The regional education authority equips robotics courses at its technical colleges and buys by open tender.
We need a four-wheel-drive robot rover chassis, driven by radio, on which learners mount their own equipment.

1. Supply 1,000 a year for two years, at €400 or less each, ready to drive, tooling included.
2. Carry 2.27 kg on the deck. Weigh under 2.75 kg with battery.
3. Reach 1 m/s on a level floor with full payload, and climb a 10 m ramp of 10 degrees.
4. Stay within 350 mm long and 400 mm wide. Turn round in a 600 mm aisle. Clear a 25 mm cable cover.
5. Each wheel must push with 0.45 N m for a moment, and bear it.
6. Run on 12 V, for 40 minutes of steady driving. Recharging needs no tools, and the battery stays in.
7. Work on dry floors, gravel and short grass.
8. Survive running into a table leg at full speed. A jammed wheel or shorted lead must burn nothing, and restarting must need no spare part. Stop when the radio signal is lost.
9. Accept our equipment. Deck patterns for M3 screws, along by across: controller 70 x 54 mm, arm 76 x 79, side mounts 70 x 160, upper-deck posts 175 x 162. Also a servo opening of 41 x 21 mm with screws at 48.5 x 10, closed until wanted. All four sides take sensor brackets: an 8 mm hole amid four of 2.4 mm on a 16.7 mm circle.
10. Wheels must fit the common 12 mm hexagon drive.
11. A technician must be able to change any wheel or its drive with hand tools in 20 minutes. Tender rules require wear parts to be obtainable from more than one source.
12. We expect a general light-engineering maker, with suppliers for castings, machining, extrusions, welding, sheet metal, printing, plastics, rubber, coatings and electrical assembly.

The designer's answer:

**What turning in the aisle costs**

A steered axle can't turn round in the 600 mm aisle in one sweep. With a 188 mm wheelbase and 30 degrees of lock, the middle of the rear axle alone runs on a circle of 2 × 188 / tan 30° = 651 mm. So the wheels stay fixed and the two sides run at different speeds.

That scrubs the tyres sideways, and this sets the motor torque. I expect 2.3 kg of rover, so 4.57 kg loaded, or 44.8 N. With wheels 94 mm ahead of and behind the middle, a half-track of 142.5 mm and a tyre radius of 60.35 mm, each wheel needs friction × 44.8 × 94 × 60.35 / (4 × 142.5) N mm. That is 0.31 N m at a friction of 0.7.

Short and wide is therefore right. A wheelbase stretched to the 350 mm limit would be 229 mm. At a friction of 1 it needs 0.54 N m, more than the 0.45 N m asked for. At 188 mm the same floor takes 0.446 N m, where the motor all but stalls.

**Four motors, no axles**

One motor a side with a chain would need twice the torque from each motor, plus axles, bearings, sprockets and tensioners. Four bought 12 V gearmotors need none of these. The 37 mm, 30:1 type turns at 200 rpm and gives 0.13 N m rated and 0.45 stalled. Its face and 6 mm shaft are common, which suits the tender's supply rule.

Each wheel overhangs on the gearbox's sleeve bearing. In the worst turn two wheels carry everything at a friction of 1. Each shaft then takes 22.4 N upward, 36.5 mm from the boss, and 22.4 N sideways at the ground, 60.35 mm below. That is 22.4 × (36.5 + 60.35) / 21.2 mm³ = 102 MPa, against 235 at which mild steel yields. Fatigue at the shaft's flat has still to be worked out.

Each motor sits inside the side wall on two M3 x 5 screws. After a 1 mm lock washer and the 1.5 mm wall they enter 2.5 mm. The thread is 3 mm deep, and a longer screw would jam the gears. The gearbox stands 7 mm above its shaft; turned over, with the frame to match, it would put the belly 3 mm lower.

**Wheels that set speed and belly height**

The tyres are 120.7 mm across. A 100 mm tyre would drop the belly from 29.4 to 19 mm and the speed below 1 m/s. The tyre is natural rubber over a foam ring, so there is no pressure to lose. Both beads are glued to an ABS rim.

€10,000 of mould adds €5 to each of 2,000 rovers. For the rims that is accepted, because the alternative is machining 8,000 of them. A turned aluminium hub joins the motor's flatted shaft to the 12 mm hexagon, so other wheels fit too. The wheel screw locks with a nylon patch, since liquid thread locker would craze ABS.

**A box sized by the hole patterns**

The upper-deck posts stand 162 mm apart across the deck and 175 mm along it. Their holes must miss the frame's 15 mm side flanges, which gives a box 203 mm wide with 3.9 mm left beside each hole. Along the box, the posts must stand on a deck panel between the end flanges. The panel is 206 mm long and the box 250 mm.

The frame is two side channels and two end brackets in 1.5 mm 5052 aluminium, cut by laser and bent. A moulded tub would carry its own mould cost, while these need none. In steel the four brackets would weigh about 850 g instead of 290 g, taking the rover to 2.86 kg, over the limit. 5052-H32 also bends round a radius of its own thickness. One side bracket serves both sides and one end bracket both ends.

The sensor pattern on each side is 52.5 mm long and sits in the 67 mm gap between the tyres. The tyres reach 29 mm beyond the frame, so they meet a flat wall first. A table leg between them hits the metal end bracket.

**Panels that let the radio through**

The receiver's aerial is inside the box. A metal deck and floor would close the metal round it, so both panels are 3 mm polycarbonate, cut by laser. Acrylic would be likelier to crack in a crash.

The deck spans 173 mm between flanges. Its weakest section, through the servo holes and the window, keeps 97.7 mm of width. The payload gives 22.3 × 173 / 4 / 147 mm³ = 6.6 MPa, against a yield of about 60; creep is to be tested. The servo opening stays closed by a piece on two 0.4 mm tabs. At 40 MPa they shear at 2 × 0.4 × 3 × 40 = 96 N, but an off-centre push twists them off with far less. So the piece comes out by hand, and no payload may rest on it.

**Power for learners who stall it**

The two motors of a side share one channel of a bought radio speed controller. They draw 3 A stalled against its 10 A. It mixes the steering and stops on signal loss. A twisted pair runs from each motor to the controller's terminals, crossed on the right because those motors face the other way.

The 1.6 Ah NiMH pack lies beside the controller on hook-and-loop tape, 1.5 mm inside the side flange, so it lifts straight out. Its positive lead passes through a fuse and a toggle switch on the deck. A blade fuse would need spares, so the fuse is resettable. It holds 2.5 A, against about 2.3 A on the ramp, and trips at 5 A, below the 6 A of four stalled motors. Switching off resets it.

That fuse can't guard the leads between the pack and itself. So the pack has a resettable fuse of its own at its plus terminal, inside the sleeve. It holds 4.2 A, against about 4 A in a turn, and trips at 7.6 A, which the leads bear. Warm fuses hold less, so both margins have to be worked out for the heat in the box.

The battery connector is taped under the deck beside a 55.5 x 28 mm window, and is plugged in there. A controller on the 70 x 54 mm pattern covers that window, so charging has a socket of its own. It sits in an outer one of the rear wall's three 8 mm sensor holes, where no deck equipment can cover it. The other outer hole, 33.4 mm away, keeps its whole sensor pattern. The socket hangs on a second pair of leads from the pack. With its nut off, it comes out with the pack, and a new pack brings its own.

**Closing the frame before the motors go in**

Nuts are pressed into the side brackets, which are then screwed loosely to the floor. The end brackets lap over them and square the frame, and the floor screws are tightened. Each motor is lowered in and slid outward until its boss enters the wall. Controller, receiver, fuse and battery follow. The charging socket goes in with the battery and gets its nut from outside. Then come hubs and wheels, and then the deck. The battery is plugged in last, outside the window.

Service runs backwards. Four screws free the deck, the switch leads pull off and the battery connector peels off. A motor comes out with the frame still closed, once its wheel and hub are off.

**Against the brief**

- Price: not costed. Each rover is packed with a radio transmitter, paired with its receiver, and a charger for ten NiMH cells with a 5.5 x 2.1 mm plug, plus on the pin. Both count within the €400. Bent sheet without moulds, shared brackets and bought drives serve it. The processes suit 1,000 a year.
- Payload: deck and shaft stay below yield by calculation, if nothing rests on the servo piece. The walls round the motors, in a turn on grippy ground, and the life of the gearbox bearings are to be tested.
- Mass: met as drawn, at an estimated 2.3 kg against 2.75. The parts still missing may add 0.45 kg.
- Speed: met at 12 V. With 0.03 N m of drag a wheel, 187 rpm gives 1.18 m/s. The required 1 m/s takes 10.3 V at the motors, so a low battery is to be tested.
- Ramp: to be tested. It needs 0.15 N m, above the 0.13 rating, for about 12 s, so the stronger gearmotor that the wheel push needs must be rated for it.
- Size: met, 309 x 354 mm against 350 x 400. Aisle: the 470 mm diagonal fits, but turning on a grippy floor is to be tested, as it comes close to stall and can trip the fuse. The stronger gearmotor and its fuses must cover that turn.
- Cable cover: 29.4 mm under the floor's screw heads with round tyres. Tyre sag under payload is to be tested.
- Wheel push: missed on a low battery, and to be tested on a full one. It equals the motor's stall torque at 12 V, so a low battery gives less. It takes a stronger gearmotor of the same speed, which still gives 0.45 N m behind its fuses at the pack's lowest voltage. Its mass, length and stall current have to be worked out together with the fuses, the 6 A switch, the speed controller and the running time. So has whether gears, set screw and rim bear the push.
- Running time: 1.6 Ah / 2 A = 48 minutes at rated load. Frequent turns cost more, so it is to be tested.
- Charging: met. The charger plugs into the rear wall, without tools and with the battery in place. The switch on the deck must be off meanwhile, as the pack stays connected to the drive.
- Ground: to be tested on gravel and grass. The walls have open holes and the panels' ends 1 mm gaps, so gravel dust can get in until unused holes are plugged and the gaps sealed.
- Table leg: to be tested, also backwards against the charging socket, which stands 2.5 mm out of the rear wall. A leg that meets one tyre can bend its shaft, which has to be worked out.
- Electrical faults: a short between fuse and controller trips it. So does a fully stuck rover, but how soon is to be tested, as 6 A is little above the 5 A trip. On a low battery the motor fuses must do it. Shorted motor or receiver leads depend on the controller's own limits, to be tested. A short in the battery's own leads trips the pack's fuse. Missed for one jammed wheel, whose 1.5 A trips neither fuse; its motor can overheat. Each motor needs a resettable fuse in its lead that trips below the motor's stall current; whether it lasts through a turn, and still saves a motor whose wheel jams at part throttle, is to be tested. Signal loss: met on the level, with a receiver that then stops its pulses. On the ramp the rover can creep on, as shorted motors don't hold it; it needs a holding brake.
- Equipment patterns: met, though the front arm holes leave only 2.4 mm of panel outside them, the upper-deck screws may stand only 3 mm below the deck, over the gearmotors, and the front motors' leads must be moved aside for a servo.
- Hexagon: met, as the hub's is 12 mm across flats.
- Repair in 20 minutes: to be tested.
- Second sources: motors, battery, switch and wheels have common interfaces, and any pack assembler can build the battery with its fuse and socket. Suppliers are still to be confirmed.

The model that follows doesn't have the motor fuses, the stronger gearmotors and the holding brake yet. I won't release it without them.

design.py (build123d, millimetres) builds the pieces and their assembly, and ends with product, the parts list, where each made piece names the folder of its shop programs. Its other words: bodies: what moves as one, the first standing still; joins: how the copies of a body hold; joints: a tree, each at 0 in the pose drawn; holds_by: the pair that keeps a setting, or hand, or load; rolls: how it runs on the floor; cables: drawn only; order: each copy with the way it comes from, and how far; show: about six seconds of the product at work; along: threaded on before the wire is fixed; carries: the load of its use; yearly: how many are made in a year; spec: the ratings, loads, sizes and flows of such a product; drives: what moves each axis; tools: tool points with their payload. Part 1 of 2:

FILE: design.py
"""Four-wheel-drive skid-steer rover: a box of four bent brackets and two panels on four gearmotors.
The front is at -x, the left side at -y."""
import functools
import math

from build123d import *


# ---- Running gear
TYRE_D = 120.7
WHEELBASE = 188
TRACK = 285
AXLE_Z = TYRE_D / 2
# Each wheel: its end (-1 front), its side (-1 left), and how its spokes and its tread stand.
WHEELS = {"front left": (-1, -1, 48, 3), "front right": (-1, 1, 5, 0), "rear right": (1, 1, 54, 0), "rear left": (1, -1, 31, 18)}

# ---- Frame
LENGTH = 250
WIDTH = 203
SHEET = 1.5
BEND_R = 1.5
SIDE_H = 54
SIDE_FLANGE = 15
SIDE_GAP = 0.5  # between a side wall's end and the end bracket
SIDE_FLANGE_L = 229
SIDE_RELIEF = 1  # the wall's ears stay below the bends
SIDE_NOSE_CHAMFER = 4
END_PLAY = 0.3  # the end bracket slips over the side brackets, and its screws spring the flanges shut
END_H = SIDE_H + END_PLAY + 2 * SHEET
END_SLOPE = 8.5  # 45 degrees, between wall and flange
END_FLANGE = 21  # from the wall's face to the flange's edge
END_CORNER_R = 4
AXLE_DROP = 1.5  # the axles lie below the middle of the walls
MID_Z = AXLE_Z + AXLE_DROP
SCREW_Y = 93
CORNER_SCREW_X = 109.5
PANEL_SCREW_X = 79.5
NUT_XS = (-CORNER_SCREW_X, -PANEL_SCREW_X, PANEL_SCREW_X, CORNER_SCREW_X)
M3_CLEAR = 3.4
PRESS_NUT_HOLE = 4.2  # self-clinching nut M3
PORT_D = 8  # servo bracket pattern: one large hole and four small ones
PORT_SMALL_D = 2.4
PORT_PITCH = 16.7
PORTS = 3

# ---- Panels
PANEL = 3
PANEL_L = 206
PANEL_CORNER_R = 2
FLOOR_Z = MID_Z - SIDE_H / 2  # upper face of the floor panel
DECK_Z = MID_Z + SIDE_H / 2 + PANEL  # upper face of the deck
WINDOW_X = 41.5
WINDOW = (55.5, 28, 2)  # length, width, corner radius
SERVO_X = -71
SERVO_CUT = (41, 21)  # knockout for a standard servo
SERVO_HOLES = (48.5, 10)
SERVO_HOLE_D = 4.3
KNOCKOUT_SLIT = 0.15  # right through, one pass of the beam
KNOCKOUT_TAB = 0.4  # one at each end: both shear at 96 N, and twist off with less
SWITCH_X = -19.5
SWITCH_Y = 80.5
SPARE_SWITCH_Y = 66.5
SWITCH_HOLE = 6.4
DECK_HOLE_D = 3.2
DECK_HOLES = [(-99, 39.5), (-23, 39.5),  # arm base; each hole has its twin across the middle
              (7, 27), (77, 27),  # controller board
              (7, 80), (77, 80),  # side mounts
              (87.5, 81), (-87.5, 81)]  # posts of an upper deck

# ---- Gearmotor: 37 mm spur gearbox, 30:1, with a 6 mm D shaft
GEARBOX_D = 37
GEARBOX_L = 18
CAN_D = 34.5
CAN_L = 29.5
CAN_WALL = 0.9
CAP_SEAM = (0.3, 0.5)  # wide and deep, between the can and its end cap
CRIMP = (2.5, 0.8)  # wide and deep: four notches hold the end cap
SHAFT_OFF = 7  # the gearbox's middle lies above the shaft
SHAFT_D = 6
SHAFT_PLAY = 0.03
SHAFT_FLAT = 5.5
SHAFT_L = 21
SHAFT_FLAT_L = 12
BOSS_D = 12
BOSS_H = 6
BOSS_HOLE = 12.4
MOTOR_RING = 31  # M3 threads in the face
MOTOR_THREAD = 3  # through the front plate; a screw that goes deeper jams the gears
MOTOR_LOCK_WASHER = (5.6, 3.1, 1)  # DIN 7980: the M3 x 5 enters 2.5, and 2.94 with screw, washer and sheet at their limits
MOTOR_SCREW_X = MOTOR_RING / 2 * math.cos(math.radians(30))
MOTOR_SCREW_UP = SHAFT_OFF - MOTOR_RING / 2 * math.sin(math.radians(30))
MOTOR_Y = WIDTH / 2 - SHEET  # the gearbox's face
TAB = (2.8, 0.5, 6)  # width, thickness, length
TAB_X = 11
CONTACT_GRIP = 0.04  # sprung contacts are drawn this much narrower than their blades
RECEPTACLE = (4.6, 3, 16)  # width, thickness, length, with its sleeve

# ---- Rim, 2.8 inch class; z runs outward from the middle of the tyre
RIM_HALF = 27
LIP_R = 34.5
LIP_T = 1.8
LIP_GROOVE = (32.3, 33.3, 0.4)  # from, to, deep
SEAT_R = 32  # bead seat
BEAD_W = 5
BEAD_RIB_R = 34
BEAD_RIB_T = 1.6
BEAD_TAPER = 0.15  # draft on the flanks of lip and rib
BARREL_WALL = 2
MOUTH_R = 30
MOUTH_CHAMFER = 1.5
WAIST_R = 27.5
WAIST_Z = 6  # back of the spokes
SPOKES = 5
SPOKE_W = 10.5
SPOKE_FACE_Z = 12  # at the screw well
SPOKE_RISE = 4.5  # from there to the barrel
SPOKE_WALL = 2  # the spokes are hollow behind
WINDOW_TIP_R = 3
SPOKE_BLEND = 1  # along the windows and round the screw well
SPOKE_PAD = (12.5, 1.6)  # width and height of the pad that runs from each spoke up the barrel
SPOKE_RIB = (3.6, 24.5)  # width of the rib on it, and the radius at its foot
STUD = (4.6, 20)  # diameter and top of the sham bolt in each window
WELL_R = 8.5
WELL_FLOOR = 3
NAVE_R = 10.6
SOCKET_BOSS_R = 9
HEX = 12  # 12 mm model car wheel hexagon
HEX_PLAY = 0.25
HEX_DEPTH = 6
M4_CLEAR = 4.3
DRAFT = 1.5
VENT_D = 2  # two holes through the barrel let the tyre breathe
VENT_Z = -8

# ---- Tyre
LUG_H = 2.35
LUG_DRAFT = 22  # flanks sloped so that the mould's four tread segments draw
CASING_R = TYRE_D / 2 - LUG_H
CASING_WALL = 2.3
CROWN_R = 150
CROWN_ANGLE = 9.5
SHOULDER_R = 11.5
SIDEWALL_R = 11
GLUE_GAP = 0.05
BEAD_R = SEAT_R - 0.4  # as moulded: the beads are stretched onto their seats
PITCHES = 18
TREAD_PHASE = 3  # of the first talon's tip
CLEAT_H = 1.7  # the low lugs on the shoulder
CLEAT_ANGLES = (15, 54, 69)  # round the shoulder: start, crest, end
# Lug outlines of one half of one pitch: across from the middle, and back from the talon's tip.
TALON_OUTER = [(0, 0), (4.6, 6.6), (10, 11.3)]
TALON_BARB = [(7.9, 14), (0, 9)]
TALON_INNER = [(8.5, 23.2), (3.4, 16.3), (0.4, 8.4)]
TALON_ARM = [(0.9, 5), (4.2, 11.2), (10, 18), (10.9, 21.8)]
BLOCKS = [[(13.7, 22.5), (15.2, 19.8), (20.9, 23.1), (19.4, 25.8)],
          [(18.1, 18.3), (13.6, 15.8), (12.8, 12.9), (15, 12.2), (11.1, 9), (12.7, 6), (15.9, 7.7)],
          [(19.5, 17.8), (17.4, 8), (19.5, 7), (22.9, 9), (24, 13.2), (21.3, 13.2), (26.6, 17.5), (24.9, 20.6)]]
CLEAT = [(28.6, 12.4), (29.6, 8.8), (27.4, 7.6), (28.6, 5.2), (32, 6.8), (38.5, 7), (38.5, 16), (32.5, 15)]

# ---- Hub
HUB_D = 13
HUB_Y = 108  # its inner end
HUB_L = TRACK / 2 + WAIST_Z - WELL_FLOOR - HUB_Y
HUB_HEX_L = 7
HUB_BORE_L = 14
HUB_THREAD_L = 15  # M4
HUB_CHAMFER = 0.5
HUB_CORNER_D = 13.6  # over the hexagon's turned corners
M4_CORE = 3.3
DRILL_POINT = 118
SET_SCREW_D = 3
SET_SCREW_Z = 6
SET_SCREW_L = 4
WHEEL_WASHER = (12, 4.3, 1)  # ISO 7093: outside, bore, thickness
WHEEL_LOCK_WASHER = (7.6, 4.1, 0.9)  # DIN 127 B

# ---- Toggle switch, M6 x 0.75 bush
SWITCH_CASE = (13.2, 7.9, 9.7)
SWITCH_BUSH = (6, 9)
SWITCH_NUT = (8, 2)  # across flats, height
SWITCH_WASHER = (11.5, 6.2, 0.6)
SWITCH_LUG_X = (-4.7, 0)  # tabs like the motors', so that the deck can be unplugged
SWITCH_Z = DECK_Z - PANEL - SWITCH_NUT[1]  # top of the case, under a back nut
LEVER_PIVOT = 6.9
LEVER_L = 13
LEVER_D = 2.9
LEVER_BALL_R = 2.1
LEVER_TILT = 12.5

# ---- Motor driver, a bought unit: a board bonded into an aluminium channel; its own x runs from the terminals to the servo leads
TAPE = 2  # hook-and-loop tape, closed
LARGE_PAD = (50, 40)
SMALL_PAD = (18, 18)
SHELF_Z = FLOOR_Z + TAPE
DRIVER_X = 25
CHANNEL = (60, 50, 17)  # length, width, height
THERMAL_PAD = (60, 44, 1.5)  # insulates and bears the whole board
BOARD = (60, 46, 1.6)
BOARD_CORNER_R = 1
BOARD_HOLES = (51, 38)  # through the whole unit, for mounting on standoffs; they stay empty where it is taped down
BOARD_HOLE_D = 2.7
BOARD_Z = SHELF_Z + SHEET + THERMAL_PAD[2]
PARTS_Z = BOARD_Z + BOARD[2]
POLES = 6  # from the option switch's side: left B and A, battery minus and plus, right B and A; going forward, A is plus
POLE_PITCH = 5.08
POLE_YS = [(k - (POLES - 1) / 2) * POLE_PITCH for k in range(POLES)]
TERMINAL_X = -21.5
TERMINAL = (4, 3.6, 10)  # in front of the screws, behind them, high
TERMINAL_CAGE = (4.8, 3.8, 5.2)
TERMINAL_CAGE_Z = 1.2
SINK_X = -1
SINK = (32, 15, 10)
SINK_BASE = 2
SINK_FINS = 5
SINK_FIN = 1.1
CAP = (10, 16)
CAP_Y = 13.5
CAP_LEAD_X = -15
CAP_LEAD_PITCH = 5
CAP_STAND = 2  # from the can to the bend of its leads
OPTIONS = 6
OPTION_AT = (12, -17)
OPTION_SWITCH = (16.5, 6.2, 3)
OPTION_SLOT = (1.4, 3.4, 0.8)
LAMP_AT = (26, -14)
LAMP = (4, 3, 1)
SERVO_LEAD_X = 22
SERVO_LEAD_YS = (-8.5, 0, 8.5)  # throttle, steering, flip
PIN_PITCH = 2.54

# ---- Battery, harness and radio
CELL = (17.4, 58)  # a stick of two 2/3 A cells in their sleeve
CELL_ROWS = 5
BATTERY_AT = (28, 56)  # beside the driver, where it lifts straight out
BATTERY_LEAD_Y = 19  # from the pack's middle
CHARGE_AT = (LENGTH / 2 - SHEET, PORT_PITCH, MID_Z)  # charging socket, in an outer sensor hole of the rear wall
CHARGE_BODY = (11, 15)  # diameter and length behind the wall, with the sleeve over its lugs
CHARGE_BUSH = (7.9, 4)
CHARGE_BORE = (5.7, 9.5)  # for a 5.5 x 2.1 plug
CHARGE_PIN = (2, 8.5)
CHARGE_NUT = (10, 2)  # across flats, height
CHARGE_LEADS = (-21, 4)  # from the pack's middle, and apart
PLUG_AT = (WINDOW_X, -24)  # taped under the deck beside the window: to unplug the battery it is peeled off and drawn out there
PLUG = (18, 13.5, 9)  # each half of the connector
PLUG_NOSE = (9, 11, 6.5)
PLUG_PITCH = 6
FUSE_AT = (-45, -55)
FUSE_HOLDER = (16.5, 15, 13)  # two-pole terminal strip: along the wires, across, high
FUSE_PITCH = 8
FUSE_TUBE = (4.4, 2.8, 12.5)  # outside, bore, length
FUSE_TUBE_Z = 3.4
FUSE_SCREW = (2.5, 4, 4.2)  # thread, head, from the middle
FUSE_SCREW_L = 5
FUSE = (3, 11.4, 14)  # resettable fuse: thick, wide, high
FUSE_WIRE = 0.6
FUSE_STAND = (13, 8)  # it stands free of holder and floor, as it is hot once tripped: from the holder's middle, over its foot
RECEIVER_X = 84
RECEIVER = (34, 22, 12)
RECEIVER_SOCKET_XS = [-12 + k * PIN_PITCH for k in range(3)]
SERVO_PLUG = (2.5, 7.8, 14)
SERVO_PLUG_IN = 7
SERVO_PIN = (0.64, 0.64, 6)
MOTOR_WIRE = 1.8  # 20 AWG
POWER_WIRE = 2.2  # 18 AWG
SIGNAL_WIRE = 1  # 26 AWG
TWIST = 28  # length of one turn of a motor's pair
SERVO_LEAD_RISE = 9  # over the plugs
# How the loose wires lie, with heights above the floor panel. The middle of each motor's pair:
FRONT_WAY = [(-94, 19, 32.5), (-91, 11, 32.5), (-83, 7, 33.5), (-71, 11, 34.5), (-57, 18, 32), (-42, 17, 25), (-29, 11, 17), (-19, 10, 14.5)]
MOTOR_LEAD_WAYS = {
    "front left": [(x, -y, h) for x, y, h in FRONT_WAY],
    "front right": FRONT_WAY,
    "rear right": [(94, 19, 32.5), (91, 11, 34), (82, 7, 38), (70, 11, 42), (50, 19, 39), (20, 21, 30), (-5, 23, 24), (-20, 31, 19), (-32, 31, 14), (-37, 22, 10), (-31, 13, 8.5), (-19, 10, 9)],
    "rear left": [(94, -19, 32.5), (91, -11, 34), (82, -8, 38), (71, -16, 41), (56, -34, 36), (25, -44, 24), (-8, -40, 15), (-27, -32, 10), (-34, -21, 8.5), (-29, -12, 8.5), (-19, -10, 9)]}
# Points and directions of the harness. Its loops let the connector come 70 mm out of the window, and the deck be lifted to unplug the switch
# The middle of the battery's pair, each with the side on which its plus lies:
BATTERY_WAY = [((-28, 78, 23), (0, 0, 1), (0, 1, 0)), ((-17, 78, 36), (1, 0, 0.2), (0, 1, 0)), ((-2, 60, 41), (0, -1, 0.1), (1, 0, 0)), ((-2, -3, 47), (0, -1, 0), (1, 0, 0))]
FUSE_FEED_WAY = [((77, -38.5, 47.5), (0, -1, 0)), ((59, -55, 46), (-1, 0, -0.1)), ((20, -52, 35), (-1, 0, -0.5)), ((-10, -51, 13), (-1, 0, -0.6))]
SWITCH_FEED_WAY = [((25, -58.5, 5), (1, 0, 0)), ((36, -69.5, 5), (0, -1, 0)), ((25, -80.5, 5), (-1, 0, 0)), ((-5, -80.5, 9), (-1, 0, 0.3))]
SWITCHED_WAY = [((-37, -80.5, 13.5), (-1, 0, 0)), ((-49, -78, 26), (0, 0.3, 1)), ((-45, -58, 42), (0.1, 1, 0.1)), ((-42, -17, 40), (0, 1, -0.2)),
                ((-38, 1, 28), (0.4, 0.4, -1)), ((-20, 2.5, 13), (1, 0, -0.3))]
RETURN_WAY = [((71.5, -39, 47.5), (0, -1, 0)), ((59.5, -50, 47), (-1, 0, 0)), ((12, -42, 42), (-1, 0.1, -0.1)), ((-8, -25, 39), (-0.2, 1, -0.1)),
              ((-20, -2.5, 34), (-1, 0.2, -0.3)), ((-29, -2, 23), (0, 0, -1)), ((-17, -2.5, 12), (1, 0, -0.1))]


UP = (Align.CENTER, Align.CENTER, Align.MIN)
DOWN = (Align.CENTER, Align.CENTER, Align.MAX)


def sin(degrees):
    return math.sin(math.radians(degrees))


def cos(degrees):
    return math.cos(math.radians(degrees))


def tan(degrees):
    return math.tan(math.radians(degrees))


def port_holes():
    """Three servo bracket patterns in a row, which share the small holes between them."""
    with BuildSketch() as holes:
        with GridLocations(PORT_PITCH, 1, PORTS, 1):
            Circle(PORT_D / 2)
        with GridLocations(PORT_PITCH, PORT_PITCH, PORTS, 2):
            Circle(PORT_SMALL_D / 2)
        with GridLocations(PORT_PITCH, 1, PORTS + 1, 1):
            Circle(PORT_SMALL_D / 2)
    return holes.sketch


def channel_section(width, height):
    """A bent U, its back on y = 0 and its legs toward +y."""
    with BuildSketch() as section:
        with Locations((0, height)):
            RectangleRounded(width, 2 * height, BEND_R + SHEET)
            RectangleRounded(width - 2 * SHEET, 2 * (height - SHEET), BEND_R, mode=Mode.SUBTRACT)
        Rectangle(width, height, align=(Align.CENTER, Align.MIN), mode=Mode.INTERSECT)
    return section.sketch


def side_wall_outline():
    """The side wall's ends follow the inside of the end brackets."""
    nose, flange, top = LENGTH / 2 - SHEET - SIDE_GAP, SIDE_FLANGE_L / 2, SIDE_H / 2
    shoulder = top - SHEET - BEND_R - SIDE_RELIEF
    half = [(flange, top), (flange, shoulder), (nose - SIDE_NOSE_CHAMFER, shoulder), (nose, shoulder - SIDE_NOSE_CHAMFER)]
    half += [(x, -z) for x, z in reversed(half)]
    return [*half, *[(-x, -z) for x, z in half]]


def make_side_bracket():
    """The wall's face lies on y = 0, the flanges point to +y."""
    with BuildPart() as bracket:
        with BuildSketch(Plane((0, 0, 0), x_dir=(0, 0, -1), z_dir=(1, 0, 0))):
            add(channel_section(SIDE_H, SIDE_FLANGE))
        extrude(amount=LENGTH / 2, both=True)
        with BuildSketch(Plane.XZ):
            Polygon(*reversed(side_wall_outline()), align=None)
            add(port_holes(), mode=Mode.SUBTRACT)
            with Locations((-WHEELBASE / 2, -AXLE_DROP), (WHEELBASE / 2, -AXLE_DROP)):
                Circle(BOSS_HOLE / 2, mode=Mode.SUBTRACT)
                with Locations((-MOTOR_SCREW_X, MOTOR_SCREW_UP), (MOTOR_SCREW_X, MOTOR_SCREW_UP)):
                    Circle(M3_CLEAR / 2, mode=Mode.SUBTRACT)
        extrude(amount=-SIDE_FLANGE, mode=Mode.INTERSECT)
        with Locations(*[(x, WIDTH / 2 - SCREW_Y, 0) for x in NUT_XS]):
            Cylinder(PRESS_NUT_HOLE / 2, SIDE_H, mode=Mode.SUBTRACT)
    return bracket.part


def end_outline(inset):
    """The end bracket's section, inset from its outer face, with the flanges run long."""
    top, slope = END_H / 2 - inset, END_SLOPE - inset * (1 - tan(22.5))
    with BuildSketch() as outline:
        Polygon((inset, top - slope), (inset, slope - top), (inset + slope, -top), (2 * END_FLANGE, -top), (2 * END_FLANGE, top), (inset + slope, top), align=None)
        fillet(outline.vertices().filter_by_position(Axis.X, -1, END_FLANGE), BEND_R + SHEET - inset)
    return outline.sketch


def make_end_bracket():
    """The wall's face lies on x = 0, the flanges point to +x."""
    with BuildPart() as bracket:
        with BuildSketch(Plane.XZ):
            add(end_outline(0))
            add(end_outline(SHEET), mode=Mode.SUBTRACT)
        extrude(amount=WIDTH / 2, both=True)
        with BuildSketch() as plan:
            Rectangle(END_FLANGE, WIDTH, align=(Align.MIN, Align.CENTER))
            fillet(plan.vertices().group_by(Axis.X)[-1], END_CORNER_R)
            with Locations(*[(LENGTH / 2 - CORNER_SCREW_X, side * SCREW_Y) for side in (-1, 1)]):
                Circle(M3_CLEAR / 2, mode=Mode.SUBTRACT)
        extrude(amount=END_H, both=True, mode=Mode.INTERSECT)
        with BuildSketch(Plane.YZ):
            add(port_holes())
        extrude(amount=SHEET, mode=Mode.SUBTRACT)
    return bracket.part


def panel_outline():
    with BuildSketch() as outline:
        RectangleRounded(PANEL_L, WIDTH, PANEL_CORNER_R)
        with GridLocations(2 * PANEL_SCREW_X, 2 * SCREW_Y, 2, 2):
            Circle(M3_CLEAR / 2, mode=Mode.SUBTRACT)
    return outline.sketch


def make_floor_panel():
    with BuildPart() as panel:
        extrude(panel_outline(), amount=PANEL)
    return panel.part


def make_deck_panel():
    with BuildPart() as panel:
        extrude(panel_outline(), amount=PANEL)
        with BuildSketch():
            with Locations((WINDOW_X, 0)):
                RectangleRounded(*WINDOW)
            with Locations(*[(x, side * y) for x, y in DECK_HOLES for side in (-1, 1)]):
                Circle(DECK_HOLE_D / 2)
            with Locations(*[(SWITCH_X, side * y) for y in (SWITCH_Y, SPARE_SWITCH_Y) for side in (-1, 1)]):
                Circle(SWITCH_HOLE / 2)
            with Locations((SERVO_X, 0)):
                with GridLocations(*SERVO_HOLES, 2, 2):
                    Circle(SERVO_HOLE_D / 2)
        extrude(amount=PANEL, mode=Mode.SUBTRACT)
        with BuildSketch(Plane((SERVO_X, 0, 0))):
            Rectangle(*SERVO_CUT)
            Rectangle(*[size - 2 * KNOCKOUT_SLIT for size in SERVO_CUT], mode=Mode.SUBTRACT)
            with PolarLocations(0, 2):
                with Locations((SERVO_CUT[0] / 2 - KNOCKOUT_SLIT, SERVO_HOLES[1] / 2)):
                    # Each half of the slit is led in from a servo screw hole, as a pierce would leave a crater on it
                    Rectangle((SERVO_HOLES[0] - SERVO_CUT[0]) / 2, KNOCKOUT_SLIT, align=(Align.MIN, Align.CENTER))
                    with Locations((0, -(KNOCKOUT_SLIT + KNOCKOUT_TAB) / 2)):
                        Rectangle(SERVO_HOLE_D, KNOCKOUT_TAB, mode=Mode.SUBTRACT)
        extrude(amount=PANEL, mode=Mode.SUBTRACT)
    return panel.part


def turned(points):
    """A closed profile of (radius, z) points, to revolve about Z."""
    with BuildSketch(Plane.XZ) as profile:
        with BuildLine():
            Polyline(*points, close=True)
        make_face()
    return profile.sketch


def barrel_inside(z):
    """Radius of the barrel's bore, which opens from the waist to both mouths."""
    end = math.copysign(RIM_HALF, z - WAIST_Z)
    return WAIST_R + (MOUTH_R - WAIST_R) * (z - WAIST_Z) / (end - WAIST_Z)


def spoke_face(r):
    """Height of the spokes' dished face."""
    return SPOKE_FACE_Z + SPOKE_RISE * (r - WELL_R) / (WAIST_R - WELL_R)


def barrel_profile():
    seat_out = RIM_HALF - LIP_T
    seat_in = seat_out - BEAD_W
    rib_in = seat_in - BEAD_RIB_T
    groove_from, groove_to, groove_deep = LIP_GROOVE
    points = []
    for way in (1, -1):
        half = [(barrel_inside(way * (RIM_HALF - MOUTH_CHAMFER)), RIM_HALF - MOUTH_CHAMFER), (MOUTH_R + MOUTH_CHAMFER, RIM_HALF),
                (groove_from, RIM_HALF), ((groove_from + groove_to) / 2, RIM_HALF - groove_deep), (groove_to, RIM_HALF),
                (LIP_R - groove_deep, RIM_HALF), (LIP_R, RIM_HALF - groove_deep), (LIP_R, seat_out + BEAD_TAPER), (SEAT_R, seat_out), (SEAT_R, seat_in),
                (BEAD_RIB_R, seat_in - BEAD_TAPER), (BEAD_RIB_R, rib_in + 2 * BEAD_TAPER), (barrel_inside(way * rib_in) + BARREL_WALL, rib_in)]
        points += [(r, way * z) for r, z in half[::way]] + [(WAIST_R + BARREL_WALL * (way > 0), WAIST_Z)]
    return turned(points)


@functools.cache
def closed_rim():
    """The rim without its vents."""
    socket_top = WAIST_Z - WELL_FLOOR
    reach = WAIST_R + BARREL_WALL / 2
    with BuildPart() as star:  # five dished spokes round the screw well, the first along +x
        revolve(turned([(WELL_R - 0.3, WAIST_Z), (reach, WAIST_Z), (reach + 0.8, spoke_face(reach + 0.8)), (WELL_R, SPOKE_FACE_Z)]), Axis.Z)
        with BuildSketch(Plane.XY.offset(WAIST_Z), mode=Mode.PRIVATE) as window:
            apex = SPOKE_W / 2 / sin(180 / SPOKES)
            Polygon((apex, 0), (LIP_R, -(LIP_R - apex) * tan(180 / SPOKES)), (LIP_R, (LIP_R - apex) * tan(180 / SPOKES)), align=None)
            fillet(window.vertices().sort_by(Axis.X)[0], WINDOW_TIP_R)
        with BuildPart(mode=Mode.PRIVATE) as opening:
            extrude(window.sketch, amount=RIM_HALF, taper=-DRAFT)
        with PolarLocations(0, SPOKES, 180 / SPOKES):
            add(opening.part, mode=Mode.SUBTRACT)
        dish = star.faces().sort_by(SortBy.AREA).filter_by(GeomType.CONE)[-1]
        fillet([edge for edge in dish.edges() if math.hypot((edge @ 0.5).X, (edge @ 0.5).Y) < WAIST_R], SPOKE_BLEND)

    with BuildPart() as pocket:
        with BuildSketch(Plane.XY.offset(WAIST_Z)):
            with Locations(((NAVE_R + WAIST_R) / 2, 0)):
                RectangleRounded(WAIST_R - NAVE_R - 1, SPOKE_W - 2 * SPOKE_WALL, 1.5)
        extrude(amount=SPOKE_FACE_Z, taper=DRAFT)
        revolve(turned([(WELL_R, WAIST_Z), (reach, WAIST_Z), (reach, spoke_face(reach) - SPOKE_WALL), (WELL_R, SPOKE_FACE_Z - SPOKE_WALL)]), Axis.Z, mode=Mode.INTERSECT)

    foot, top = spoke_face(SPOKE_RIB[1]) - 1, RIM_HALF - MOUTH_CHAMFER
    with BuildPart() as trim:  # pad and rib that carry each spoke up the barrel
        with BuildSketch(Plane.XY.offset(WAIST_Z)):
            with Locations((WAIST_R, 0)):
                Rectangle(LIP_R / 2, SPOKE_PAD[0])
        extrude(amount=top - WAIST_Z, taper=DRAFT)
        revolve(turned([(WAIST_R - SPOKE_PAD[1], WAIST_Z), (WAIST_R + 1, WAIST_Z), (barrel_inside(top) + 1, top),
                        (barrel_inside(top - 1) - SPOKE_PAD[1], top - 1)]), Axis.Z, mode=Mode.INTERSECT)
        with BuildSketch(Plane.XY.offset(foot)):
            with Locations((SPOKE_RIB[1], 0)):
                Rectangle(WAIST_R + 1.5 - SPOKE_RIB[1], SPOKE_RIB[0] + 1, align=(Align.MIN, Align.CENTER))
        with BuildSketch(Plane.XY.offset(top + 0.5)):
            with Locations((MOUTH_R - 1.6, 0)):
                Rectangle(2.6, SPOKE_RIB[0], align=(Align.MIN, Align.CENTER))
        loft()

    with BuildPart() as stud:
        with BuildSketch(Plane.XY.offset(WAIST_Z)):
            with Locations((WAIST_R - 0.4, 0)):
                Circle(STUD[0] / 2)
        with BuildSketch(Plane.XY.offset(STUD[1])):
            with Locations((barrel_inside(STUD[1]) - 0.4, 0)):
                Circle(STUD[0] / 2 - 0.3)
        loft()
        fillet(stud.edges().group_by(Axis.Z)[-1], 1)

    with BuildPart() as rim:
        revolve(barrel_profile(), Axis.Z)
        add(star.part)
        with PolarLocations(0, SPOKES):
            add(trim.part)
            add(pocket.part, mode=Mode.SUBTRACT)
        with PolarLocations(0, SPOKES, 180 / SPOKES):
            add(stud.part)
        revolve(turned([(M4_CLEAR / 2, WAIST_Z), (M4_CLEAR / 2, socket_top - HEX_DEPTH), (SOCKET_BOSS_R, socket_top - HEX_DEPTH),
                        (SOCKET_BOSS_R + HEX_DEPTH * tan(DRAFT), socket_top), (NAVE_R - 0.4, WAIST_Z)]), Axis.Z)
        with BuildSketch(Plane.XY.offset(socket_top)):
            RegularPolygon((HEX + HEX_PLAY) / 2, 6, major_radius=False)
        extrude(amount=-HEX_DEPTH, mode=Mode.SUBTRACT)
        mouth = rim.faces().filter_by(Plane.XY).filter_by_position(Axis.Z, socket_top - HEX_DEPTH - 0.1, socket_top - HEX_DEPTH + 0.1)[0]
        chamfer(mouth.inner_wires()[0].edges(), 0.4)
        well = rim.faces().filter_by(Plane.XY).filter_by_position(Axis.Z, WAIST_Z - 0.1, WAIST_Z + 0.1).sort_by_distance((0, 0, WAIST_Z))[0]
        fillet(well.outer_wire().edges(), SPOKE_BLEND)
    return rim.part


@functools.cache
def make_rim():
    closed = closed_rim()
    with BuildPart() as rim:
        add(closed)
        with BuildSketch(Plane.YZ):
            with Locations((0, VENT_Z)):
                Circle(VENT_D / 2)
        extrude(amount=LIP_R, both=True, mode=Mode.SUBTRACT)
    return rim.part


SHOULDER = (CASING_R - CROWN_R + (CROWN_R - SHOULDER_R) * cos(CROWN_ANGLE), (CROWN_R - SHOULDER_R) * sin(CROWN_ANGLE))  # centre of the shoulder's arc


def casing_point(angle, out=0):
    """(radius, z) on the casing where it faces so many degrees from the tread toward the rim, and out from its skin."""
    if angle <= CROWN_ANGLE:
        centre, radius = (CASING_R - CROWN_R, 0), CROWN_R
    elif angle <= 90:
        centre, radius = SHOULDER, SHOULDER_R
    else:
        centre, radius = (SHOULDER[0], SHOULDER[1] + SHOULDER_R - SIDEWALL_R), SIDEWALL_R
    return centre[0] + (radius + out) * cos(angle), centre[1] + (radius + out) * sin(angle)


def casing_angle(r, out=0):
    """The angle at which the sidewall comes down to radius r."""
    return math.degrees(math.acos((r - SHOULDER[0]) / (SIDEWALL_R + out)))


def casing_section(out, end, foot):
    """All that lies inside the casing's skin (moved by out) as far round as the angle end, closed through the points of foot."""
    with BuildSketch(Plane.XZ) as section:
        with BuildLine():
            r, z = casing_point(CROWN_ANGLE, out)
            ThreePointArc((r, -z), casing_point(0, out), (r, z))
            for way in (1, -1):
                for a, b in ((CROWN_ANGLE, min(end, 90)), (90, end))[:1 + (end > 90)]:
                    ThreePointArc(*[(r, way * z) for r, z in (casing_point(t, out) for t in (a, (a + b) / 2, b))])
            half = [casing_point(end, out), *foot]
            Polyline(*half, *[(r, -z) for r, z in reversed(half)])
        make_face()
    return section.sketch


def lug_plane(outline):
    """A plane that touches the tread at the middle of a lug, with the coordinates of the lug outlines."""
    across, back = [(min(values) + max(values)) / 2 for values in zip(*outline)]
    crown = (CROWN_R + LUG_H) * math.radians(CROWN_ANGLE)
    lean = CROWN_ANGLE * across / crown if across <= crown else CROWN_ANGLE + math.degrees((across - crown) / (SHOULDER_R + LUG_H))
    r, z = casing_point(lean, LUG_H)
    touching = Plane((r, 0, z), x_dir=(-sin(lean), 0, cos(lean)), z_dir=(cos(lean), 0, sin(lean)))
    return Plane(Rot(0, 0, -math.degrees(back / AXLE_Z)) * touching.location * Pos(-across, -back, 0))


def tyre_room():
    """The section of the hollow inside the tyre, open toward the axis between the beads."""
    bead_in = RIM_HALF - LIP_T - BEAD_W + GLUE_GAP
    return casing_section(-CASING_WALL, 155, [(LIP_R + CASING_WALL, bead_in), (0, bead_in)])


def lug(outline, plane):
    """A lug with sloped flanks, which reaches down into the casing. It has its outline's size a little under its top."""
    with BuildPart() as block:
        with BuildSketch(Plane.XY.offset(0.1)):
            add(outline)
        extrude(amount=-(LUG_H + 2), dir=(0, 0, 1))
        draft(block.faces() - block.faces().filter_by(Plane.XY), Plane.XY.offset(-LUG_H / 4), LUG_DRAFT)
    return plane * block.part


@functools.cache
def tyre_outside():
    """The tyre with its tread, before it is hollowed. The talons point counterclockwise about Z."""
    bead_out = RIM_HALF - LIP_T - GLUE_GAP
    lip = LIP_R + GLUE_GAP
    with BuildSketch() as talon:
        with BuildLine():
            ThreePointArc(*TALON_OUTER)
            Polyline(TALON_OUTER[-1], *TALON_BARB)
            mirror(about=Plane.YZ)
        make_face()
    with BuildSketch() as arm:
        with BuildLine():
            ThreePointArc(*TALON_INNER)
            Polyline(TALON_INNER[-1], *TALON_ARM, TALON_INNER[0])
        make_face()
    middle = lug_plane([(0, 0), (0, TALON_INNER[0][1])])
    *blocks, cleat = [lug(Polygon(*outline, align=None), lug_plane(outline)) for outline in (*BLOCKS, CLEAT)]
    with BuildPart() as lugs:
        add([*blocks, lug(arm.sketch, middle)])
        mirror(about=Plane.XY)
        add(lug(talon.sketch, middle))
        revolve(casing_section(LUG_H, 80, [(LIP_R, RIM_HALF)]).rotate(Axis.Z, -45), Axis.Z, 90, mode=Mode.INTERSECT)
    start, crest, end = CLEAT_ANGLES
    with BuildPart() as cleats:
        add(cleat)
        with BuildSketch(Plane.XZ):
            with BuildLine():
                ThreePointArc(casing_point(start, CLEAT_H / 2), casing_point((start + crest) / 2, 0.8 * CLEAT_H), casing_point(crest, CLEAT_H))
                Polyline(casing_point(crest, CLEAT_H), casing_point(end, -0.2), SHOULDER, casing_point(start, CLEAT_H / 2))
            make_face()
        revolve(axis=Axis.Z, mode=Mode.INTERSECT)
        mirror(about=Plane.XY)
    with BuildPart() as tyre:
        revolve(casing_section(0, casing_angle(lip), [(lip, bead_out), (BEAD_R, bead_out)]), Axis.Z)
        add([solid.rotate(Axis.Z, TREAD_PHASE + k * 360 / PITCHES, transform=True) for k in range(PITCHES) for solid in (*lugs.solids(), *cleats.solids())])
    return tyre.part


@functools.cache
def make_tyre():
    outside = tyre_outside()
    with BuildPart() as tyre:
        add(outside)
        revolve(tyre_room(), Axis.Z, mode=Mode.SUBTRACT)
    return tyre.part


def make_foam_insert():
    """It fills the casing and stands on the rim's bead ribs."""
    between_beads = RIM_HALF - LIP_T - BEAD_W - GLUE_GAP
    with BuildPart() as foam:
        revolve(casing_section(-CASING_WALL - GLUE_GAP, 140, [(LIP_R + CASING_WALL + 0.3, between_beads), (BEAD_RIB_R + GLUE_GAP, between_beads - 0.3)]), Axis.Z)
    return foam.part


def make_hub():
    """From its inner end on z = 0 outward. Bore for a 6 mm D shaft, 12 mm wheel hexagon."""
    r, corner, bore, c = HUB_D / 2, HUB_CORNER_D / 2, SHAFT_D / 2, HUB_CHAMFER
    neck, core, point = HUB_L - HUB_HEX_L, M4_CORE / 2, 1 / tan(DRILL_POINT / 2)
    with BuildPart() as hub:
        revolve(turned([(bore, c), (bore + c, 0), (r - c, 0), (r, c), (r, neck), (corner, neck + corner - r), (corner, HUB_L - 2 * c), (corner - 2 * c, HUB_L),
                        (2 + c / 2, HUB_L), (2, HUB_L - c / 2), (2, HUB_L - HUB_THREAD_L), (core, HUB_L - HUB_THREAD_L),
                        (core, HUB_BORE_L + (bore - core) * point), (bore, HUB_BORE_L)]), Axis.Z)
        with BuildSketch(Plane.XY.offset(neck)):
            Circle(HUB_D)
            RegularPolygon(HEX / 2, 6, major_radius=False, mode=Mode.SUBTRACT)
        extrude(amount=HUB_HEX_L, mode=Mode.SUBTRACT)
        with Locations(Location((0, 0, SET_SCREW_Z), (-90, 0, 0))):
            Cylinder(SET_SCREW_D / 2, HUB_D, align=UP, mode=Mode.SUBTRACT)  # thread for the set screw
    return hub.part


def make_gearmotor():
    """The gearbox's face lies on z = 0, its shaft on the z axis."""
    back = -GEARBOX_L - CAN_L
    with BuildPart() as motor:
        with Locations((0, SHAFT_OFF, back)):
            Cylinder(CAN_D / 2, CAN_L, align=UP)
        fillet(motor.edges().group_by(Axis.Z)[0], CAN_WALL / 2)
        with BuildSketch(Plane((0, SHAFT_OFF, back))):
            Circle(CAN_D / 2 - CAN_WALL)
            Circle(CAN_D / 2 - CAN_WALL - CAP_SEAM[0], mode=Mode.SUBTRACT)
        extrude(amount=CAP_SEAM[1], mode=Mode.SUBTRACT)
        with Locations((0, SHAFT_OFF, back)):
            with PolarLocations(CAN_D / 2, 4, 45):
                Box(4 * CAN_WALL, *CRIMP, align=UP, mode=Mode.SUBTRACT)
        with Locations((0, SHAFT_OFF, 0)):
            Cylinder(GEARBOX_D / 2, MOTOR_THREAD, align=DOWN)  # front plate
            chamfer(motor.edges().group_by(Axis.Z)[-1], 0.5)
            Cylinder(GEARBOX_D / 2 - 0.3, GEARBOX_L, align=DOWN)  # sleeve over the gears
            with Locations((0, 0, -GEARBOX_L)):
                Cylinder(GEARBOX_D / 2, 2, align=UP)  # back plate
            with PolarLocations(MOTOR_RING / 2, 6, 30):
                Cylinder(1.5, MOTOR_THREAD + 0.5, align=DOWN, mode=Mode.SUBTRACT)
            with Locations((0, 0, back)):
                Cylinder(5, 3, align=DOWN)  # dome over the rear bush
                fillet(motor.edges().group_by(Axis.Z)[0], 2.5)
                Cylinder(1, 8, align=DOWN)  # rear shaft, for an encoder; it turns with the rotor but is drawn on the case
                with Locations((-TAB_X, 0), (TAB_X, 0)):
                    Box(TAB[1], TAB[0], TAB[2], align=DOWN)
                with Locations((0, -TAB_X), (0, TAB_X)):
                    Cylinder(1.5, 1, align=UP, mode=Mode.SUBTRACT)  # brush rivets
        Cylinder(BOSS_D / 2, BOSS_H, align=UP)
        chamfer(motor.edges().group_by(Axis.Z)[-1], 0.5)
        Cylinder(SHAFT_D / 2 + SHAFT_PLAY / 2, 2 * BOSS_H, mode=Mode.SUBTRACT)  # sleeve bearing
    return motor.part


def make_gearmotor_shaft():
    with BuildPart() as shaft:
        with Locations((0, 0, SHAFT_L)):
            Cylinder((SHAFT_D - SHAFT_PLAY) / 2, SHAFT_L + BOSS_H - 0.1, align=DOWN)
        chamfer(shaft.edges().group_by(Axis.Z)[-1], 0.4)
        with Locations((0, SHAFT_FLAT, SHAFT_L)):
            Box(SHAFT_D, SHAFT_D, SHAFT_FLAT_L, align=DOWN, mode=Mode.SUBTRACT)
    return shaft.part


def make_receptacle():
    """Push-on terminal for a 2.8 mm tab, in its sleeve; the mouth is on z = 0."""
    width, thick, length = RECEPTACLE
    with BuildPart() as receptacle:
        with BuildSketch():
            RectangleRounded(thick, width, 1.2)
        extrude(amount=-length / 2)
        Cylinder(thick / 2 - 0.1, length, align=DOWN)
        Box(TAB[1] - CONTACT_GRIP, TAB[0], TAB[2] + 0.5, align=DOWN, mode=Mode.SUBTRACT)
    return receptacle.part


def make_screw(d, length, head_d, head_h, drive):
    """A pan head with a cross recess, or a cap head with a hexagon socket of the size drive."""
    with BuildPart() as screw:
        Cylinder(head_d / 2, head_h, align=UP)
        fillet(screw.edges().group_by(Axis.Z)[-1], 0.55 * head_h if drive == "cross" else 0.1 * d)
        Cylinder(d / 2, length, align=DOWN)
        chamfer(screw.edges().group_by(Axis.Z)[0], 0.12 * d)
        with BuildSketch(Plane.XY.offset(head_h)):
            if drive == "cross":
                Rectangle(d, d / 4)
                Rectangle(d / 4, d)
            else:
                RegularPolygon(drive / 2, 6, major_radius=False)
        extrude(amount=-0.55 * head_h, mode=Mode.SUBTRACT)
    return screw.part


def make_set_screw():
    with BuildPart() as screw:
        Cylinder(SET_SCREW_D / 2, SET_SCREW_L, align=DOWN)
        chamfer(screw.edges().group_by(Axis.Z)[0], 0.12 * SET_SCREW_D)
        with BuildSketch():
            RegularPolygon(SET_SCREW_D / 4, 6, major_radius=False)
        extrude(amount=-1.56, mode=Mode.SUBTRACT)
    return screw.part


def make_washer(outside, bore, thick):
    with BuildPart() as washer:
        Cylinder(outside / 2, thick, align=UP)
        Cylinder(bore / 2, thick, align=UP, mode=Mode.SUBTRACT)
    return washer.part


def make_press_nut():
    with BuildPart() as nut:
        Cylinder(6.3 / 2, 1.5, align=UP)
        Cylinder(PRESS_NUT_HOLE / 2, 0.9, align=DOWN)
        Cylinder(1.5, 4, mode=Mode.SUBTRACT)
    return nut.part


def make_panel_nut(bore, flats, height):
    with BuildPart() as nut:
        revolve(turned([(bore / 2, 0), (0.6 * flats, 0), (0.6 * flats, height - 0.5), (0.49 * flats, height), (bore / 2, height)]), Axis.Z)
        with BuildSketch():
            RegularPolygon(flats / 2, 6, major_radius=False)
        extrude(amount=height, mode=Mode.INTERSECT)
    return nut.part


def make_switch_bush():
    with BuildPart() as bush:
        Box(*SWITCH_CASE[:2], 0.6, align=DOWN)  # steel cover over the case
        Cylinder(SWITCH_BUSH[0] / 2, SWITCH_BUSH[1], align=UP)
        chamfer(bush.edges().group_by(Axis.Z)[-1], 0.4)
        with Locations((0, 0, LEVER_PIVOT - LEVER_BALL_R - 0.1)):
            Cylinder(LEVER_BALL_R + 0.05, SWITCH_BUSH[1], align=UP, mode=Mode.SUBTRACT)
    return bush.part


def make_switch_case():
    length, width, depth = SWITCH_CASE
    with BuildPart() as case:
        with Locations((0, 0, -0.6)):
            Box(length - 0.4, width - 0.4, depth - 0.6, align=DOWN)
        chamfer(case.edges().group_by(Axis.Z)[0], 0.5)
    return case.part


def make_switch_lugs():
    with BuildPart() as lugs:
        with Locations(*[(x, 0, -SWITCH_CASE[2]) for x in SWITCH_LUG_X]):
            Box(TAB[1], TAB[0], TAB[2], align=DOWN)
    return lugs.part


def make_switch_lever():
    """About its pivot, upright."""
    with BuildPart() as lever:
        Cone(LEVER_D / 2 - 0.3, LEVER_D / 2, LEVER_L, align=UP)
        fillet(lever.edges().group_by(Axis.Z)[-1], 0.7)
        Sphere(LEVER_BALL_R)
    return lever.part


def make_pad(length, width, thick):
    with BuildPart() as pad:
        with BuildSketch():
            RectangleRounded(length, width, 1)
        extrude(amount=thick)
    return pad.part


def make_driver_channel():
    length, width, height = CHANNEL
    with BuildPart() as channel:
        with BuildSketch(Plane.YZ):
            add(channel_section(width, height))
        extrude(amount=length / 2, both=True)
        with GridLocations(*BOARD_HOLES, 2, 2):
            Cylinder(BOARD_HOLE_D / 2, SHEET, align=UP, mode=Mode.SUBTRACT)
    return channel.part


SERVO_PADS = [[(SERVO_LEAD_X, y + k * PIN_PITCH) for k in (-1, 0, 1)] for y in SERVO_LEAD_YS]  # ground, 5 V, signal


def make_driver_layer(length, width, thick):
    """The board's outline or its thermal pad, with the unit's mounting holes."""
    with BuildPart() as layer:
        with BuildSketch():
            RectangleRounded(length, width, BOARD_CORNER_R)
            with GridLocations(*BOARD_HOLES, 2, 2):
                Circle(BOARD_HOLE_D / 2, mode=Mode.SUBTRACT)
        extrude(amount=thick)
    return layer.part


def make_driver_board():
    # The bridges under the heat sink and the small parts are left off
    bare = make_driver_layer(*BOARD)
    with BuildPart() as board:
        add(bare)
        with Locations((*LAMP_AT, BOARD[2])):
            Box(*LAMP, align=UP)
    return board.part


def sink_section():
    _, width, height = SINK
    with BuildSketch() as section:
        Rectangle(width, SINK_BASE, align=(Align.CENTER, Align.MIN))
        with GridLocations((width - SINK_FIN) / (SINK_FINS - 1), 1, SINK_FINS, 1):
            Rectangle(SINK_FIN, height, align=(Align.CENTER, Align.MIN))
        fillet(section.vertices(), 0.4)
    return section.sketch


def make_heat_sink():
    with BuildPart() as sink:
        with BuildSketch(Plane.YZ):
            add(sink_section())
        extrude(amount=SINK[0] / 2, both=True)
    return sink.part


def make_option_switch():
    with BuildPart() as switch:
        Box(*OPTION_SWITCH, align=UP)
        with GridLocations(PIN_PITCH, 1, OPTIONS, 1):
            Box(0.6, OPTION_SWITCH[1] + 3, 0.4, align=UP)  # legs
            with Locations((0, 0, OPTION_SWITCH[2])):
                Box(*OPTION_SLOT, align=DOWN, mode=Mode.SUBTRACT)
                with Locations((0, -OPTION_SLOT[1] / 4)):
                    Box(OPTION_SLOT[0], OPTION_SLOT[1] / 2, OPTION_SLOT[2], align=DOWN)  # slide
    return switch.part


def make_capacitor():
    """Lying along +x, its leads bent down to the board on x = 0."""
    d, length = CAP
    with BuildPart() as capacitor:
        with BuildSketch(Plane.YZ.offset(CAP_STAND)):
            with Locations((0, d / 2)):
                Circle(d / 2)
        extrude(amount=length)
        fillet(capacitor.edges().filter_by(GeomType.CIRCLE), 0.8)
        for y in (-CAP_LEAD_PITCH / 2, CAP_LEAD_PITCH / 2):
            with BuildLine():
                FilletPolyline((0, y, 0), (0, y, d / 2), (CAP_STAND + 1, y, d / 2), radius=1)
            with BuildSketch(Plane((0, y, 0))):
                Circle(0.4)
            sweep()
    return capacitor.part


def make_terminal_housing():
    """The poles stand along y; the wires come in from -x."""
    front, back, height = TERMINAL
    depth, width, tall = TERMINAL_CAGE
    top = TERMINAL_CAGE_Z + tall
    with BuildPart() as housing:
        with BuildSketch(Plane.XZ):
            Polygon((-front, 0), (back, 0), (back, top), (back - 0.4, height), (1.4 - front, height), (-front, top), align=None)
        extrude(amount=POLES * POLE_PITCH / 2, both=True)
        with GridLocations(1, POLE_PITCH, 1, POLES):
            with Locations((-front, 0, TERMINAL_CAGE_Z)):
                Box(front + depth / 2, width, tall, align=(Align.MIN, Align.CENTER, Align.MIN), mode=Mode.SUBTRACT)
            with Locations((0, 0, top)):
                Cylinder(1.85, height, align=UP, mode=Mode.SUBTRACT)
            Cylinder(0.55, top, align=UP, mode=Mode.SUBTRACT)
    return housing.part


def make_terminal_clamps():
    """Six cages with their pins and their slotted screws."""
    depth, width, tall = TERMINAL_CAGE
    with BuildPart() as clamps:
        with GridLocations(1, POLE_PITCH, 1, POLES):
            with Locations((0, 0, TERMINAL_CAGE_Z)):
                Box(depth, width, tall, align=UP)
                Cylinder(0.5, TERMINAL_CAGE_Z, align=DOWN)
                Cylinder(1.7, tall + 2.4, align=UP)
                with Locations((0, 0, tall + 2.4)):
                    Box(0.6, width, 0.8, align=DOWN, mode=Mode.SUBTRACT)
    return clamps.part


def make_battery():
    """Ten cells in five sticks, which lie along y, in shrink sleeve."""
    d, length = CELL
    with BuildPart() as battery:
        with BuildSketch(Plane.XZ):
            SlotOverall(CELL_ROWS * d, d, align=(Align.CENTER, Align.MIN))
        extrude(amount=length / 2, both=True)
    return battery.part


def make_charge_socket():
    """Its shoulder lies on z = 0, behind the wall; the plug comes in from +z."""
    with BuildPart() as socket:
        Cylinder(CHARGE_BODY[0] / 2, CHARGE_BODY[1], align=DOWN)
        Cylinder(CHARGE_BUSH[0] / 2, CHARGE_BUSH[1], align=UP)
        with Locations((0, 0, CHARGE_BUSH[1])):
            Cylinder(CHARGE_BORE[0] / 2, CHARGE_BORE[1], align=DOWN, mode=Mode.SUBTRACT)
        with Locations((0, 0, CHARGE_BUSH[1] - CHARGE_BORE[1])):
            Cylinder(CHARGE_PIN[0] / 2, CHARGE_PIN[1], align=UP)
    return socket.part


def make_battery_plug():
    """The half on the battery's leads; its nose enters the socket at x = 0."""
    with BuildPart() as plug:
        Box(*PLUG, align=(Align.MAX, Align.CENTER, Align.CENTER))
        fillet(plug.edges().filter_by(Axis.X), 1.5)
        Box(*PLUG_NOSE, align=(Align.MIN, Align.CENTER, Align.CENTER))  # without its key and contacts
        with Locations((0, 0, PLUG[2] / 2)):
            Box(PLUG[0], 4, 1.2, align=UP)  # latch, without its hook
    return plug.part


def make_harness_socket():
    with BuildPart() as socket:
        Box(*PLUG, align=(Align.MIN, Align.CENTER, Align.CENTER))
        fillet(socket.edges().filter_by(Axis.X), 1.5)
        Box(*[size + 0.1 for size in PLUG_NOSE], align=(Align.MIN, Align.CENTER, Align.CENTER), mode=Mode.SUBTRACT)
    return socket.part


def make_fuse_holder():
    """The housing of a two-pole terminal strip; its tubes lie along x."""
    length, width, height = FUSE_HOLDER
    tube, (_, head, screw_x) = FUSE_TUBE[0], FUSE_SCREW
    with BuildPart() as holder:
        Box(length / 3, width, 2.5, align=UP)  # web
        with GridLocations(1, FUSE_PITCH, 1, 2):
            Box(length, width - FUSE_PITCH, FUSE_TUBE_Z + tube / 2 + 0.8, align=UP)
        with GridLocations(2 * screw_x, FUSE_PITCH, 2, 2):
            Cylinder(head / 2 + 1, height, align=UP)
            with Locations((0, 0, FUSE_TUBE_Z)):
                Cylinder(head / 2 + 0.1, height, align=UP, mode=Mode.SUBTRACT)
        with Locations(*[Location((0, way * FUSE_PITCH / 2, FUSE_TUBE_Z), (0, 90, 0)) for way in (-1, 1)]):
            Cylinder(tube / 2 + 0.03, length, mode=Mode.SUBTRACT)
    return holder.part


FUSE_SCREW_SPOTS = [(x * FUSE_SCREW[2], y * FUSE_PITCH / 2) for x in (-1, 1) for y in (-1, 1)]
FUSE_TIP_Z = FUSE_TUBE_Z - FUSE_TUBE[1] / 2 + FUSE_WIRE


def make_fuse_clamps():
    """Two tubes, each with a thread near both ends."""
    tube, bore, length = FUSE_TUBE
    with BuildPart() as clamps:
        with Locations(*[Location((0, way * FUSE_PITCH / 2, FUSE_TUBE_Z), (0, 90, 0)) for way in (-1, 1)]):
            Cylinder(tube / 2, length)
            Cylinder(bore / 2, length, mode=Mode.SUBTRACT)
        with Locations(*[(x, y, FUSE_TIP_Z) for x, y in FUSE_SCREW_SPOTS]):
            Cylinder(FUSE_SCREW[0] / 2, tube, align=UP, mode=Mode.SUBTRACT)
    return clamps.part


def make_fuse_screw():
    """Its tip is on z = 0, run down onto a wire that lies on the floor of the tube."""
    d, head, _ = FUSE_SCREW
    with BuildPart() as screw:
        Cylinder(d / 2, FUSE_SCREW_L, align=UP)
        with Locations((0, 0, FUSE_SCREW_L + 0.7 * d)):
            Cylinder(head / 2, 0.7 * d, align=DOWN)
            Box(0.8, head, 0.9, align=DOWN, mode=Mode.SUBTRACT)
    return screw.part


def make_fuse():
    """About its holder: the legs lie in the tubes and bend up to the body."""
    thick, width, height = FUSE
    out, up = FUSE_STAND
    z = FUSE_TIP_Z - FUSE_WIRE / 2
    with BuildPart() as fuse:
        with BuildSketch(Plane.YZ.offset(-out)):
            with Locations((0, up + height / 2)):
                RectangleRounded(width, height, thick / 2)
        extrude(amount=thick / 2, both=True)
        fillet(fuse.faces().filter_by(Plane.YZ).edges(), thick / 3)
        for y in (-FUSE_PITCH / 2, FUSE_PITCH / 2):
            with BuildLine():
                FilletPolyline((-1, y, z), (-out, y, z), (-out, y, up + 2), radius=2)
            with BuildSketch(Plane((-1, y, z), z_dir=(1, 0, 0))):
                Circle(FUSE_WIRE / 2)
            sweep()
    return fuse.part


def make_receiver():
    """With a socket for each servo plug; the aerial lies inside."""
    # The sockets' keys are left off
    with BuildPart() as receiver:
        Box(*RECEIVER, align=UP)
        fillet(receiver.edges().filter_by(Axis.Z), 2)
        with Locations(*[(x, 0, RECEIVER[2]) for x in RECEIVER_SOCKET_XS]):
            Box(PIN_PITCH, SERVO_PLUG[1], SERVO_PLUG_IN, align=DOWN, mode=Mode.SUBTRACT)
            with Locations(*[(0, k * PIN_PITCH, -SERVO_PLUG_IN) for k in (-1, 0, 1)]):
                Box(*SERVO_PIN, align=UP)
    return receiver.part


def make_servo_plug():
    with BuildPart() as plug:
        Box(*SERVO_PLUG, align=UP)
        chamfer(plug.edges().filter_by(Axis.Z).group_by(Axis.X)[0], 0.5)
        with GridLocations(1, PIN_PITCH, 1, 3):
            Box(SERVO_PIN[0] - CONTACT_GRIP, SERVO_PIN[1], SERVO_PLUG_IN, align=UP, mode=Mode.SUBTRACT)
    return plug.part


def axle(wheel, out, turning=False):
    """The place on a wheel's axle, out from the chassis' middle: z points outward, y up unless it turns with the wheel."""
    end, side, spokes, _ = WHEELS[wheel]
    return Pos(end * WHEELBASE / 2, side * out, AXLE_Z) * Rot(0, 0, 90 + 90 * side) * Rot(90, 0, 0) * Rot(0, 0, spokes * turning)


def tyre_place(wheel):
    """All four treads point forward at the top."""
    end, side, _, tread = WHEELS[wheel]
    return Pos(end * WHEELBASE / 2, side * TRACK / 2, AXLE_Z) * Rot(90, 0, 0) * Rot(0, 0, tread)


def on_flange(x, side, face, out):
    """On the screw line of the upper (face 1) or lower flanges, out from mid-height; z points away from the middle."""
    return Pos(x, side * SCREW_Y, MID_Z + face * out) * Rot(90 - 90 * face, 0, 0)


def tab_place(wheel, way):
    return axle(wheel, MOTOR_Y - GEARBOX_L - CAN_L) * Pos(way * TAB_X, SHAFT_OFF, 0)


BOTH = (-1, 1)
SWITCH_AT = Pos(SWITCH_X, -SWITCH_Y, SWITCH_Z)

LUG_PLACES = [SWITCH_AT * Pos(x, 0, -SWITCH_CASE[2]) for x in SWITCH_LUG_X]
PLUG_PAD_Z = DECK_Z - PANEL - TAPE
PLUG_Z = PLUG_PAD_Z - PLUG[2] / 2
LATCH_DOWN = (180, 0, 0)
SERVO_PLUG_Z = SHELF_Z + RECEIVER[2] - SERVO_PLUG_IN


def cable(d, finish, *through):
    return {"d": d, "finish": finish, "through": [["chassis", list(at), list(way)] for at, way in through]}


def pole(number, up=0):
    """Where a wire enters a clamp of the terminal block."""
    return (DRIVER_X + TERMINAL_X - TERMINAL_CAGE[0] / 2, POLE_YS[number - 1], PARTS_Z + TERMINAL_CAGE_Z + TERMINAL_CAGE[2] / 2 + up), (1, 0, 0)


def motor_leads(wheel):
    """A twisted pair from a motor's tabs to its side's two poles: red from the plus tab to the outer pole, yellow to the inner one."""
    end, side, *_ = WHEELS[wheel]
    spine = Edge.make_spline([(x, y, FLOOR_Z + h) for x, y, h in MOTOR_LEAD_WAYS[wheel]])
    steps = 4 * round(spine.length / TWIST) + 2 * (side > 0)  # half a turn more crosses the right pairs
    outer = 1 if side < 0 else POLES
    leads = []
    for way, finish, number in ((1, "red plastic", outer), (-1, "yellow plastic", outer - side)):
        through = [((tab_place(wheel, way) * Pos(0, 0, -RECEPTACLE[2])).position, (0, -side, 0))]
        for k in range(steps + 1):
            along = spine % (k / steps)
            across = along.cross(Vector(0, 0, 1)).normalized().rotate(Axis((0, 0, 0), along), 90 * k) * way * 0.6 * MOTOR_WIRE
            twist = along.cross(across) * 2 * math.pi / TWIST * (0 < k < steps)
            through.append((spine @ (k / steps) + across, along + twist))
        leads.append(cable(MOTOR_WIRE, finish, *through, pole(number, -end * 0.6 * MOTOR_WIRE)))
    return leads


def harness():
    """Battery to plug and to charging socket; plus through fuse and switch to pole 4, minus to pole 3."""
    ahead, back, up, down = (-1, 0, 0), (1, 0, 0), (0, 0, 1), (0, 0, -1)
    pack = Vector(BATTERY_AT[0] - CELL_ROWS * CELL[0] / 2, BATTERY_AT[1] + BATTERY_LEAD_Y + PLUG_PITCH / 2, SHELF_Z + CELL[0] / 2)
    plug, socket = [Vector(PLUG_AT[0] + way * PLUG[0], PLUG_AT[1], PLUG_Z) for way in BOTH]
    plus = Vector(0, PLUG_PITCH / 2, 0)
    fuse_out, fuse_in = [(FUSE_AT[0] + FUSE_TUBE[2] / 2, FUSE_AT[1] + way * FUSE_PITCH / 2, SHELF_Z + FUSE_TUBE_Z) for way in BOTH]
    lug_out, lug_in = [(place * Pos(0, 0, -RECEPTACLE[2])).position for place in LUG_PLACES]
    to_fuse, to_switch, switched, returning = [[((x, y, FLOOR_Z + h), way) for (x, y, h), way in points] for points in (FUSE_FEED_WAY, SWITCH_FEED_WAY, SWITCHED_WAY, RETURN_WAY)]
    battery_leads = [cable(POWER_WIRE, finish, (pack + plus * sign, ahead),
                           *[(Vector(x, y, FLOOR_Z + h) + Vector(side) * sign * PLUG_PITCH / 2, way) for (x, y, h), way, side in BATTERY_WAY], (plug + plus * sign, back))
                     for sign, finish in ((1, "red plastic"), (-1, "black plastic"))]
    pack_rear = Vector(BATTERY_AT[0] + CELL_ROWS * CELL[0] / 2, BATTERY_AT[1] + CHARGE_LEADS[0], SHELF_Z + CELL[0] / 2)
    charge = Vector(*CHARGE_AT) - Vector(CHARGE_BODY[1], 0, 0)
    charge_leads = []
    for sign, finish in ((1, "red plastic"), (-1, "black plastic")):
        across = Vector(0, sign * CHARGE_LEADS[1] / 2, 0)
        charge_leads.append(cable(MOTOR_WIRE, finish, (pack_rear + across, back), ((pack_rear + charge) * 0.5 + across, charge - pack_rear), (charge + across, back)))
    return [
        *charge_leads,
        *battery_leads,
        cable(POWER_WIRE, "red plastic", (socket + plus, back), *to_fuse, (fuse_in, ahead)),
        cable(POWER_WIRE, "red plastic", (fuse_out, back), *to_switch, (lug_in, up)),
        cable(POWER_WIRE, "red plastic", (lug_out, down), *switched, pole(4)),
        cable(POWER_WIRE, "black plastic", (socket - plus, back), *returning, pole(3))]
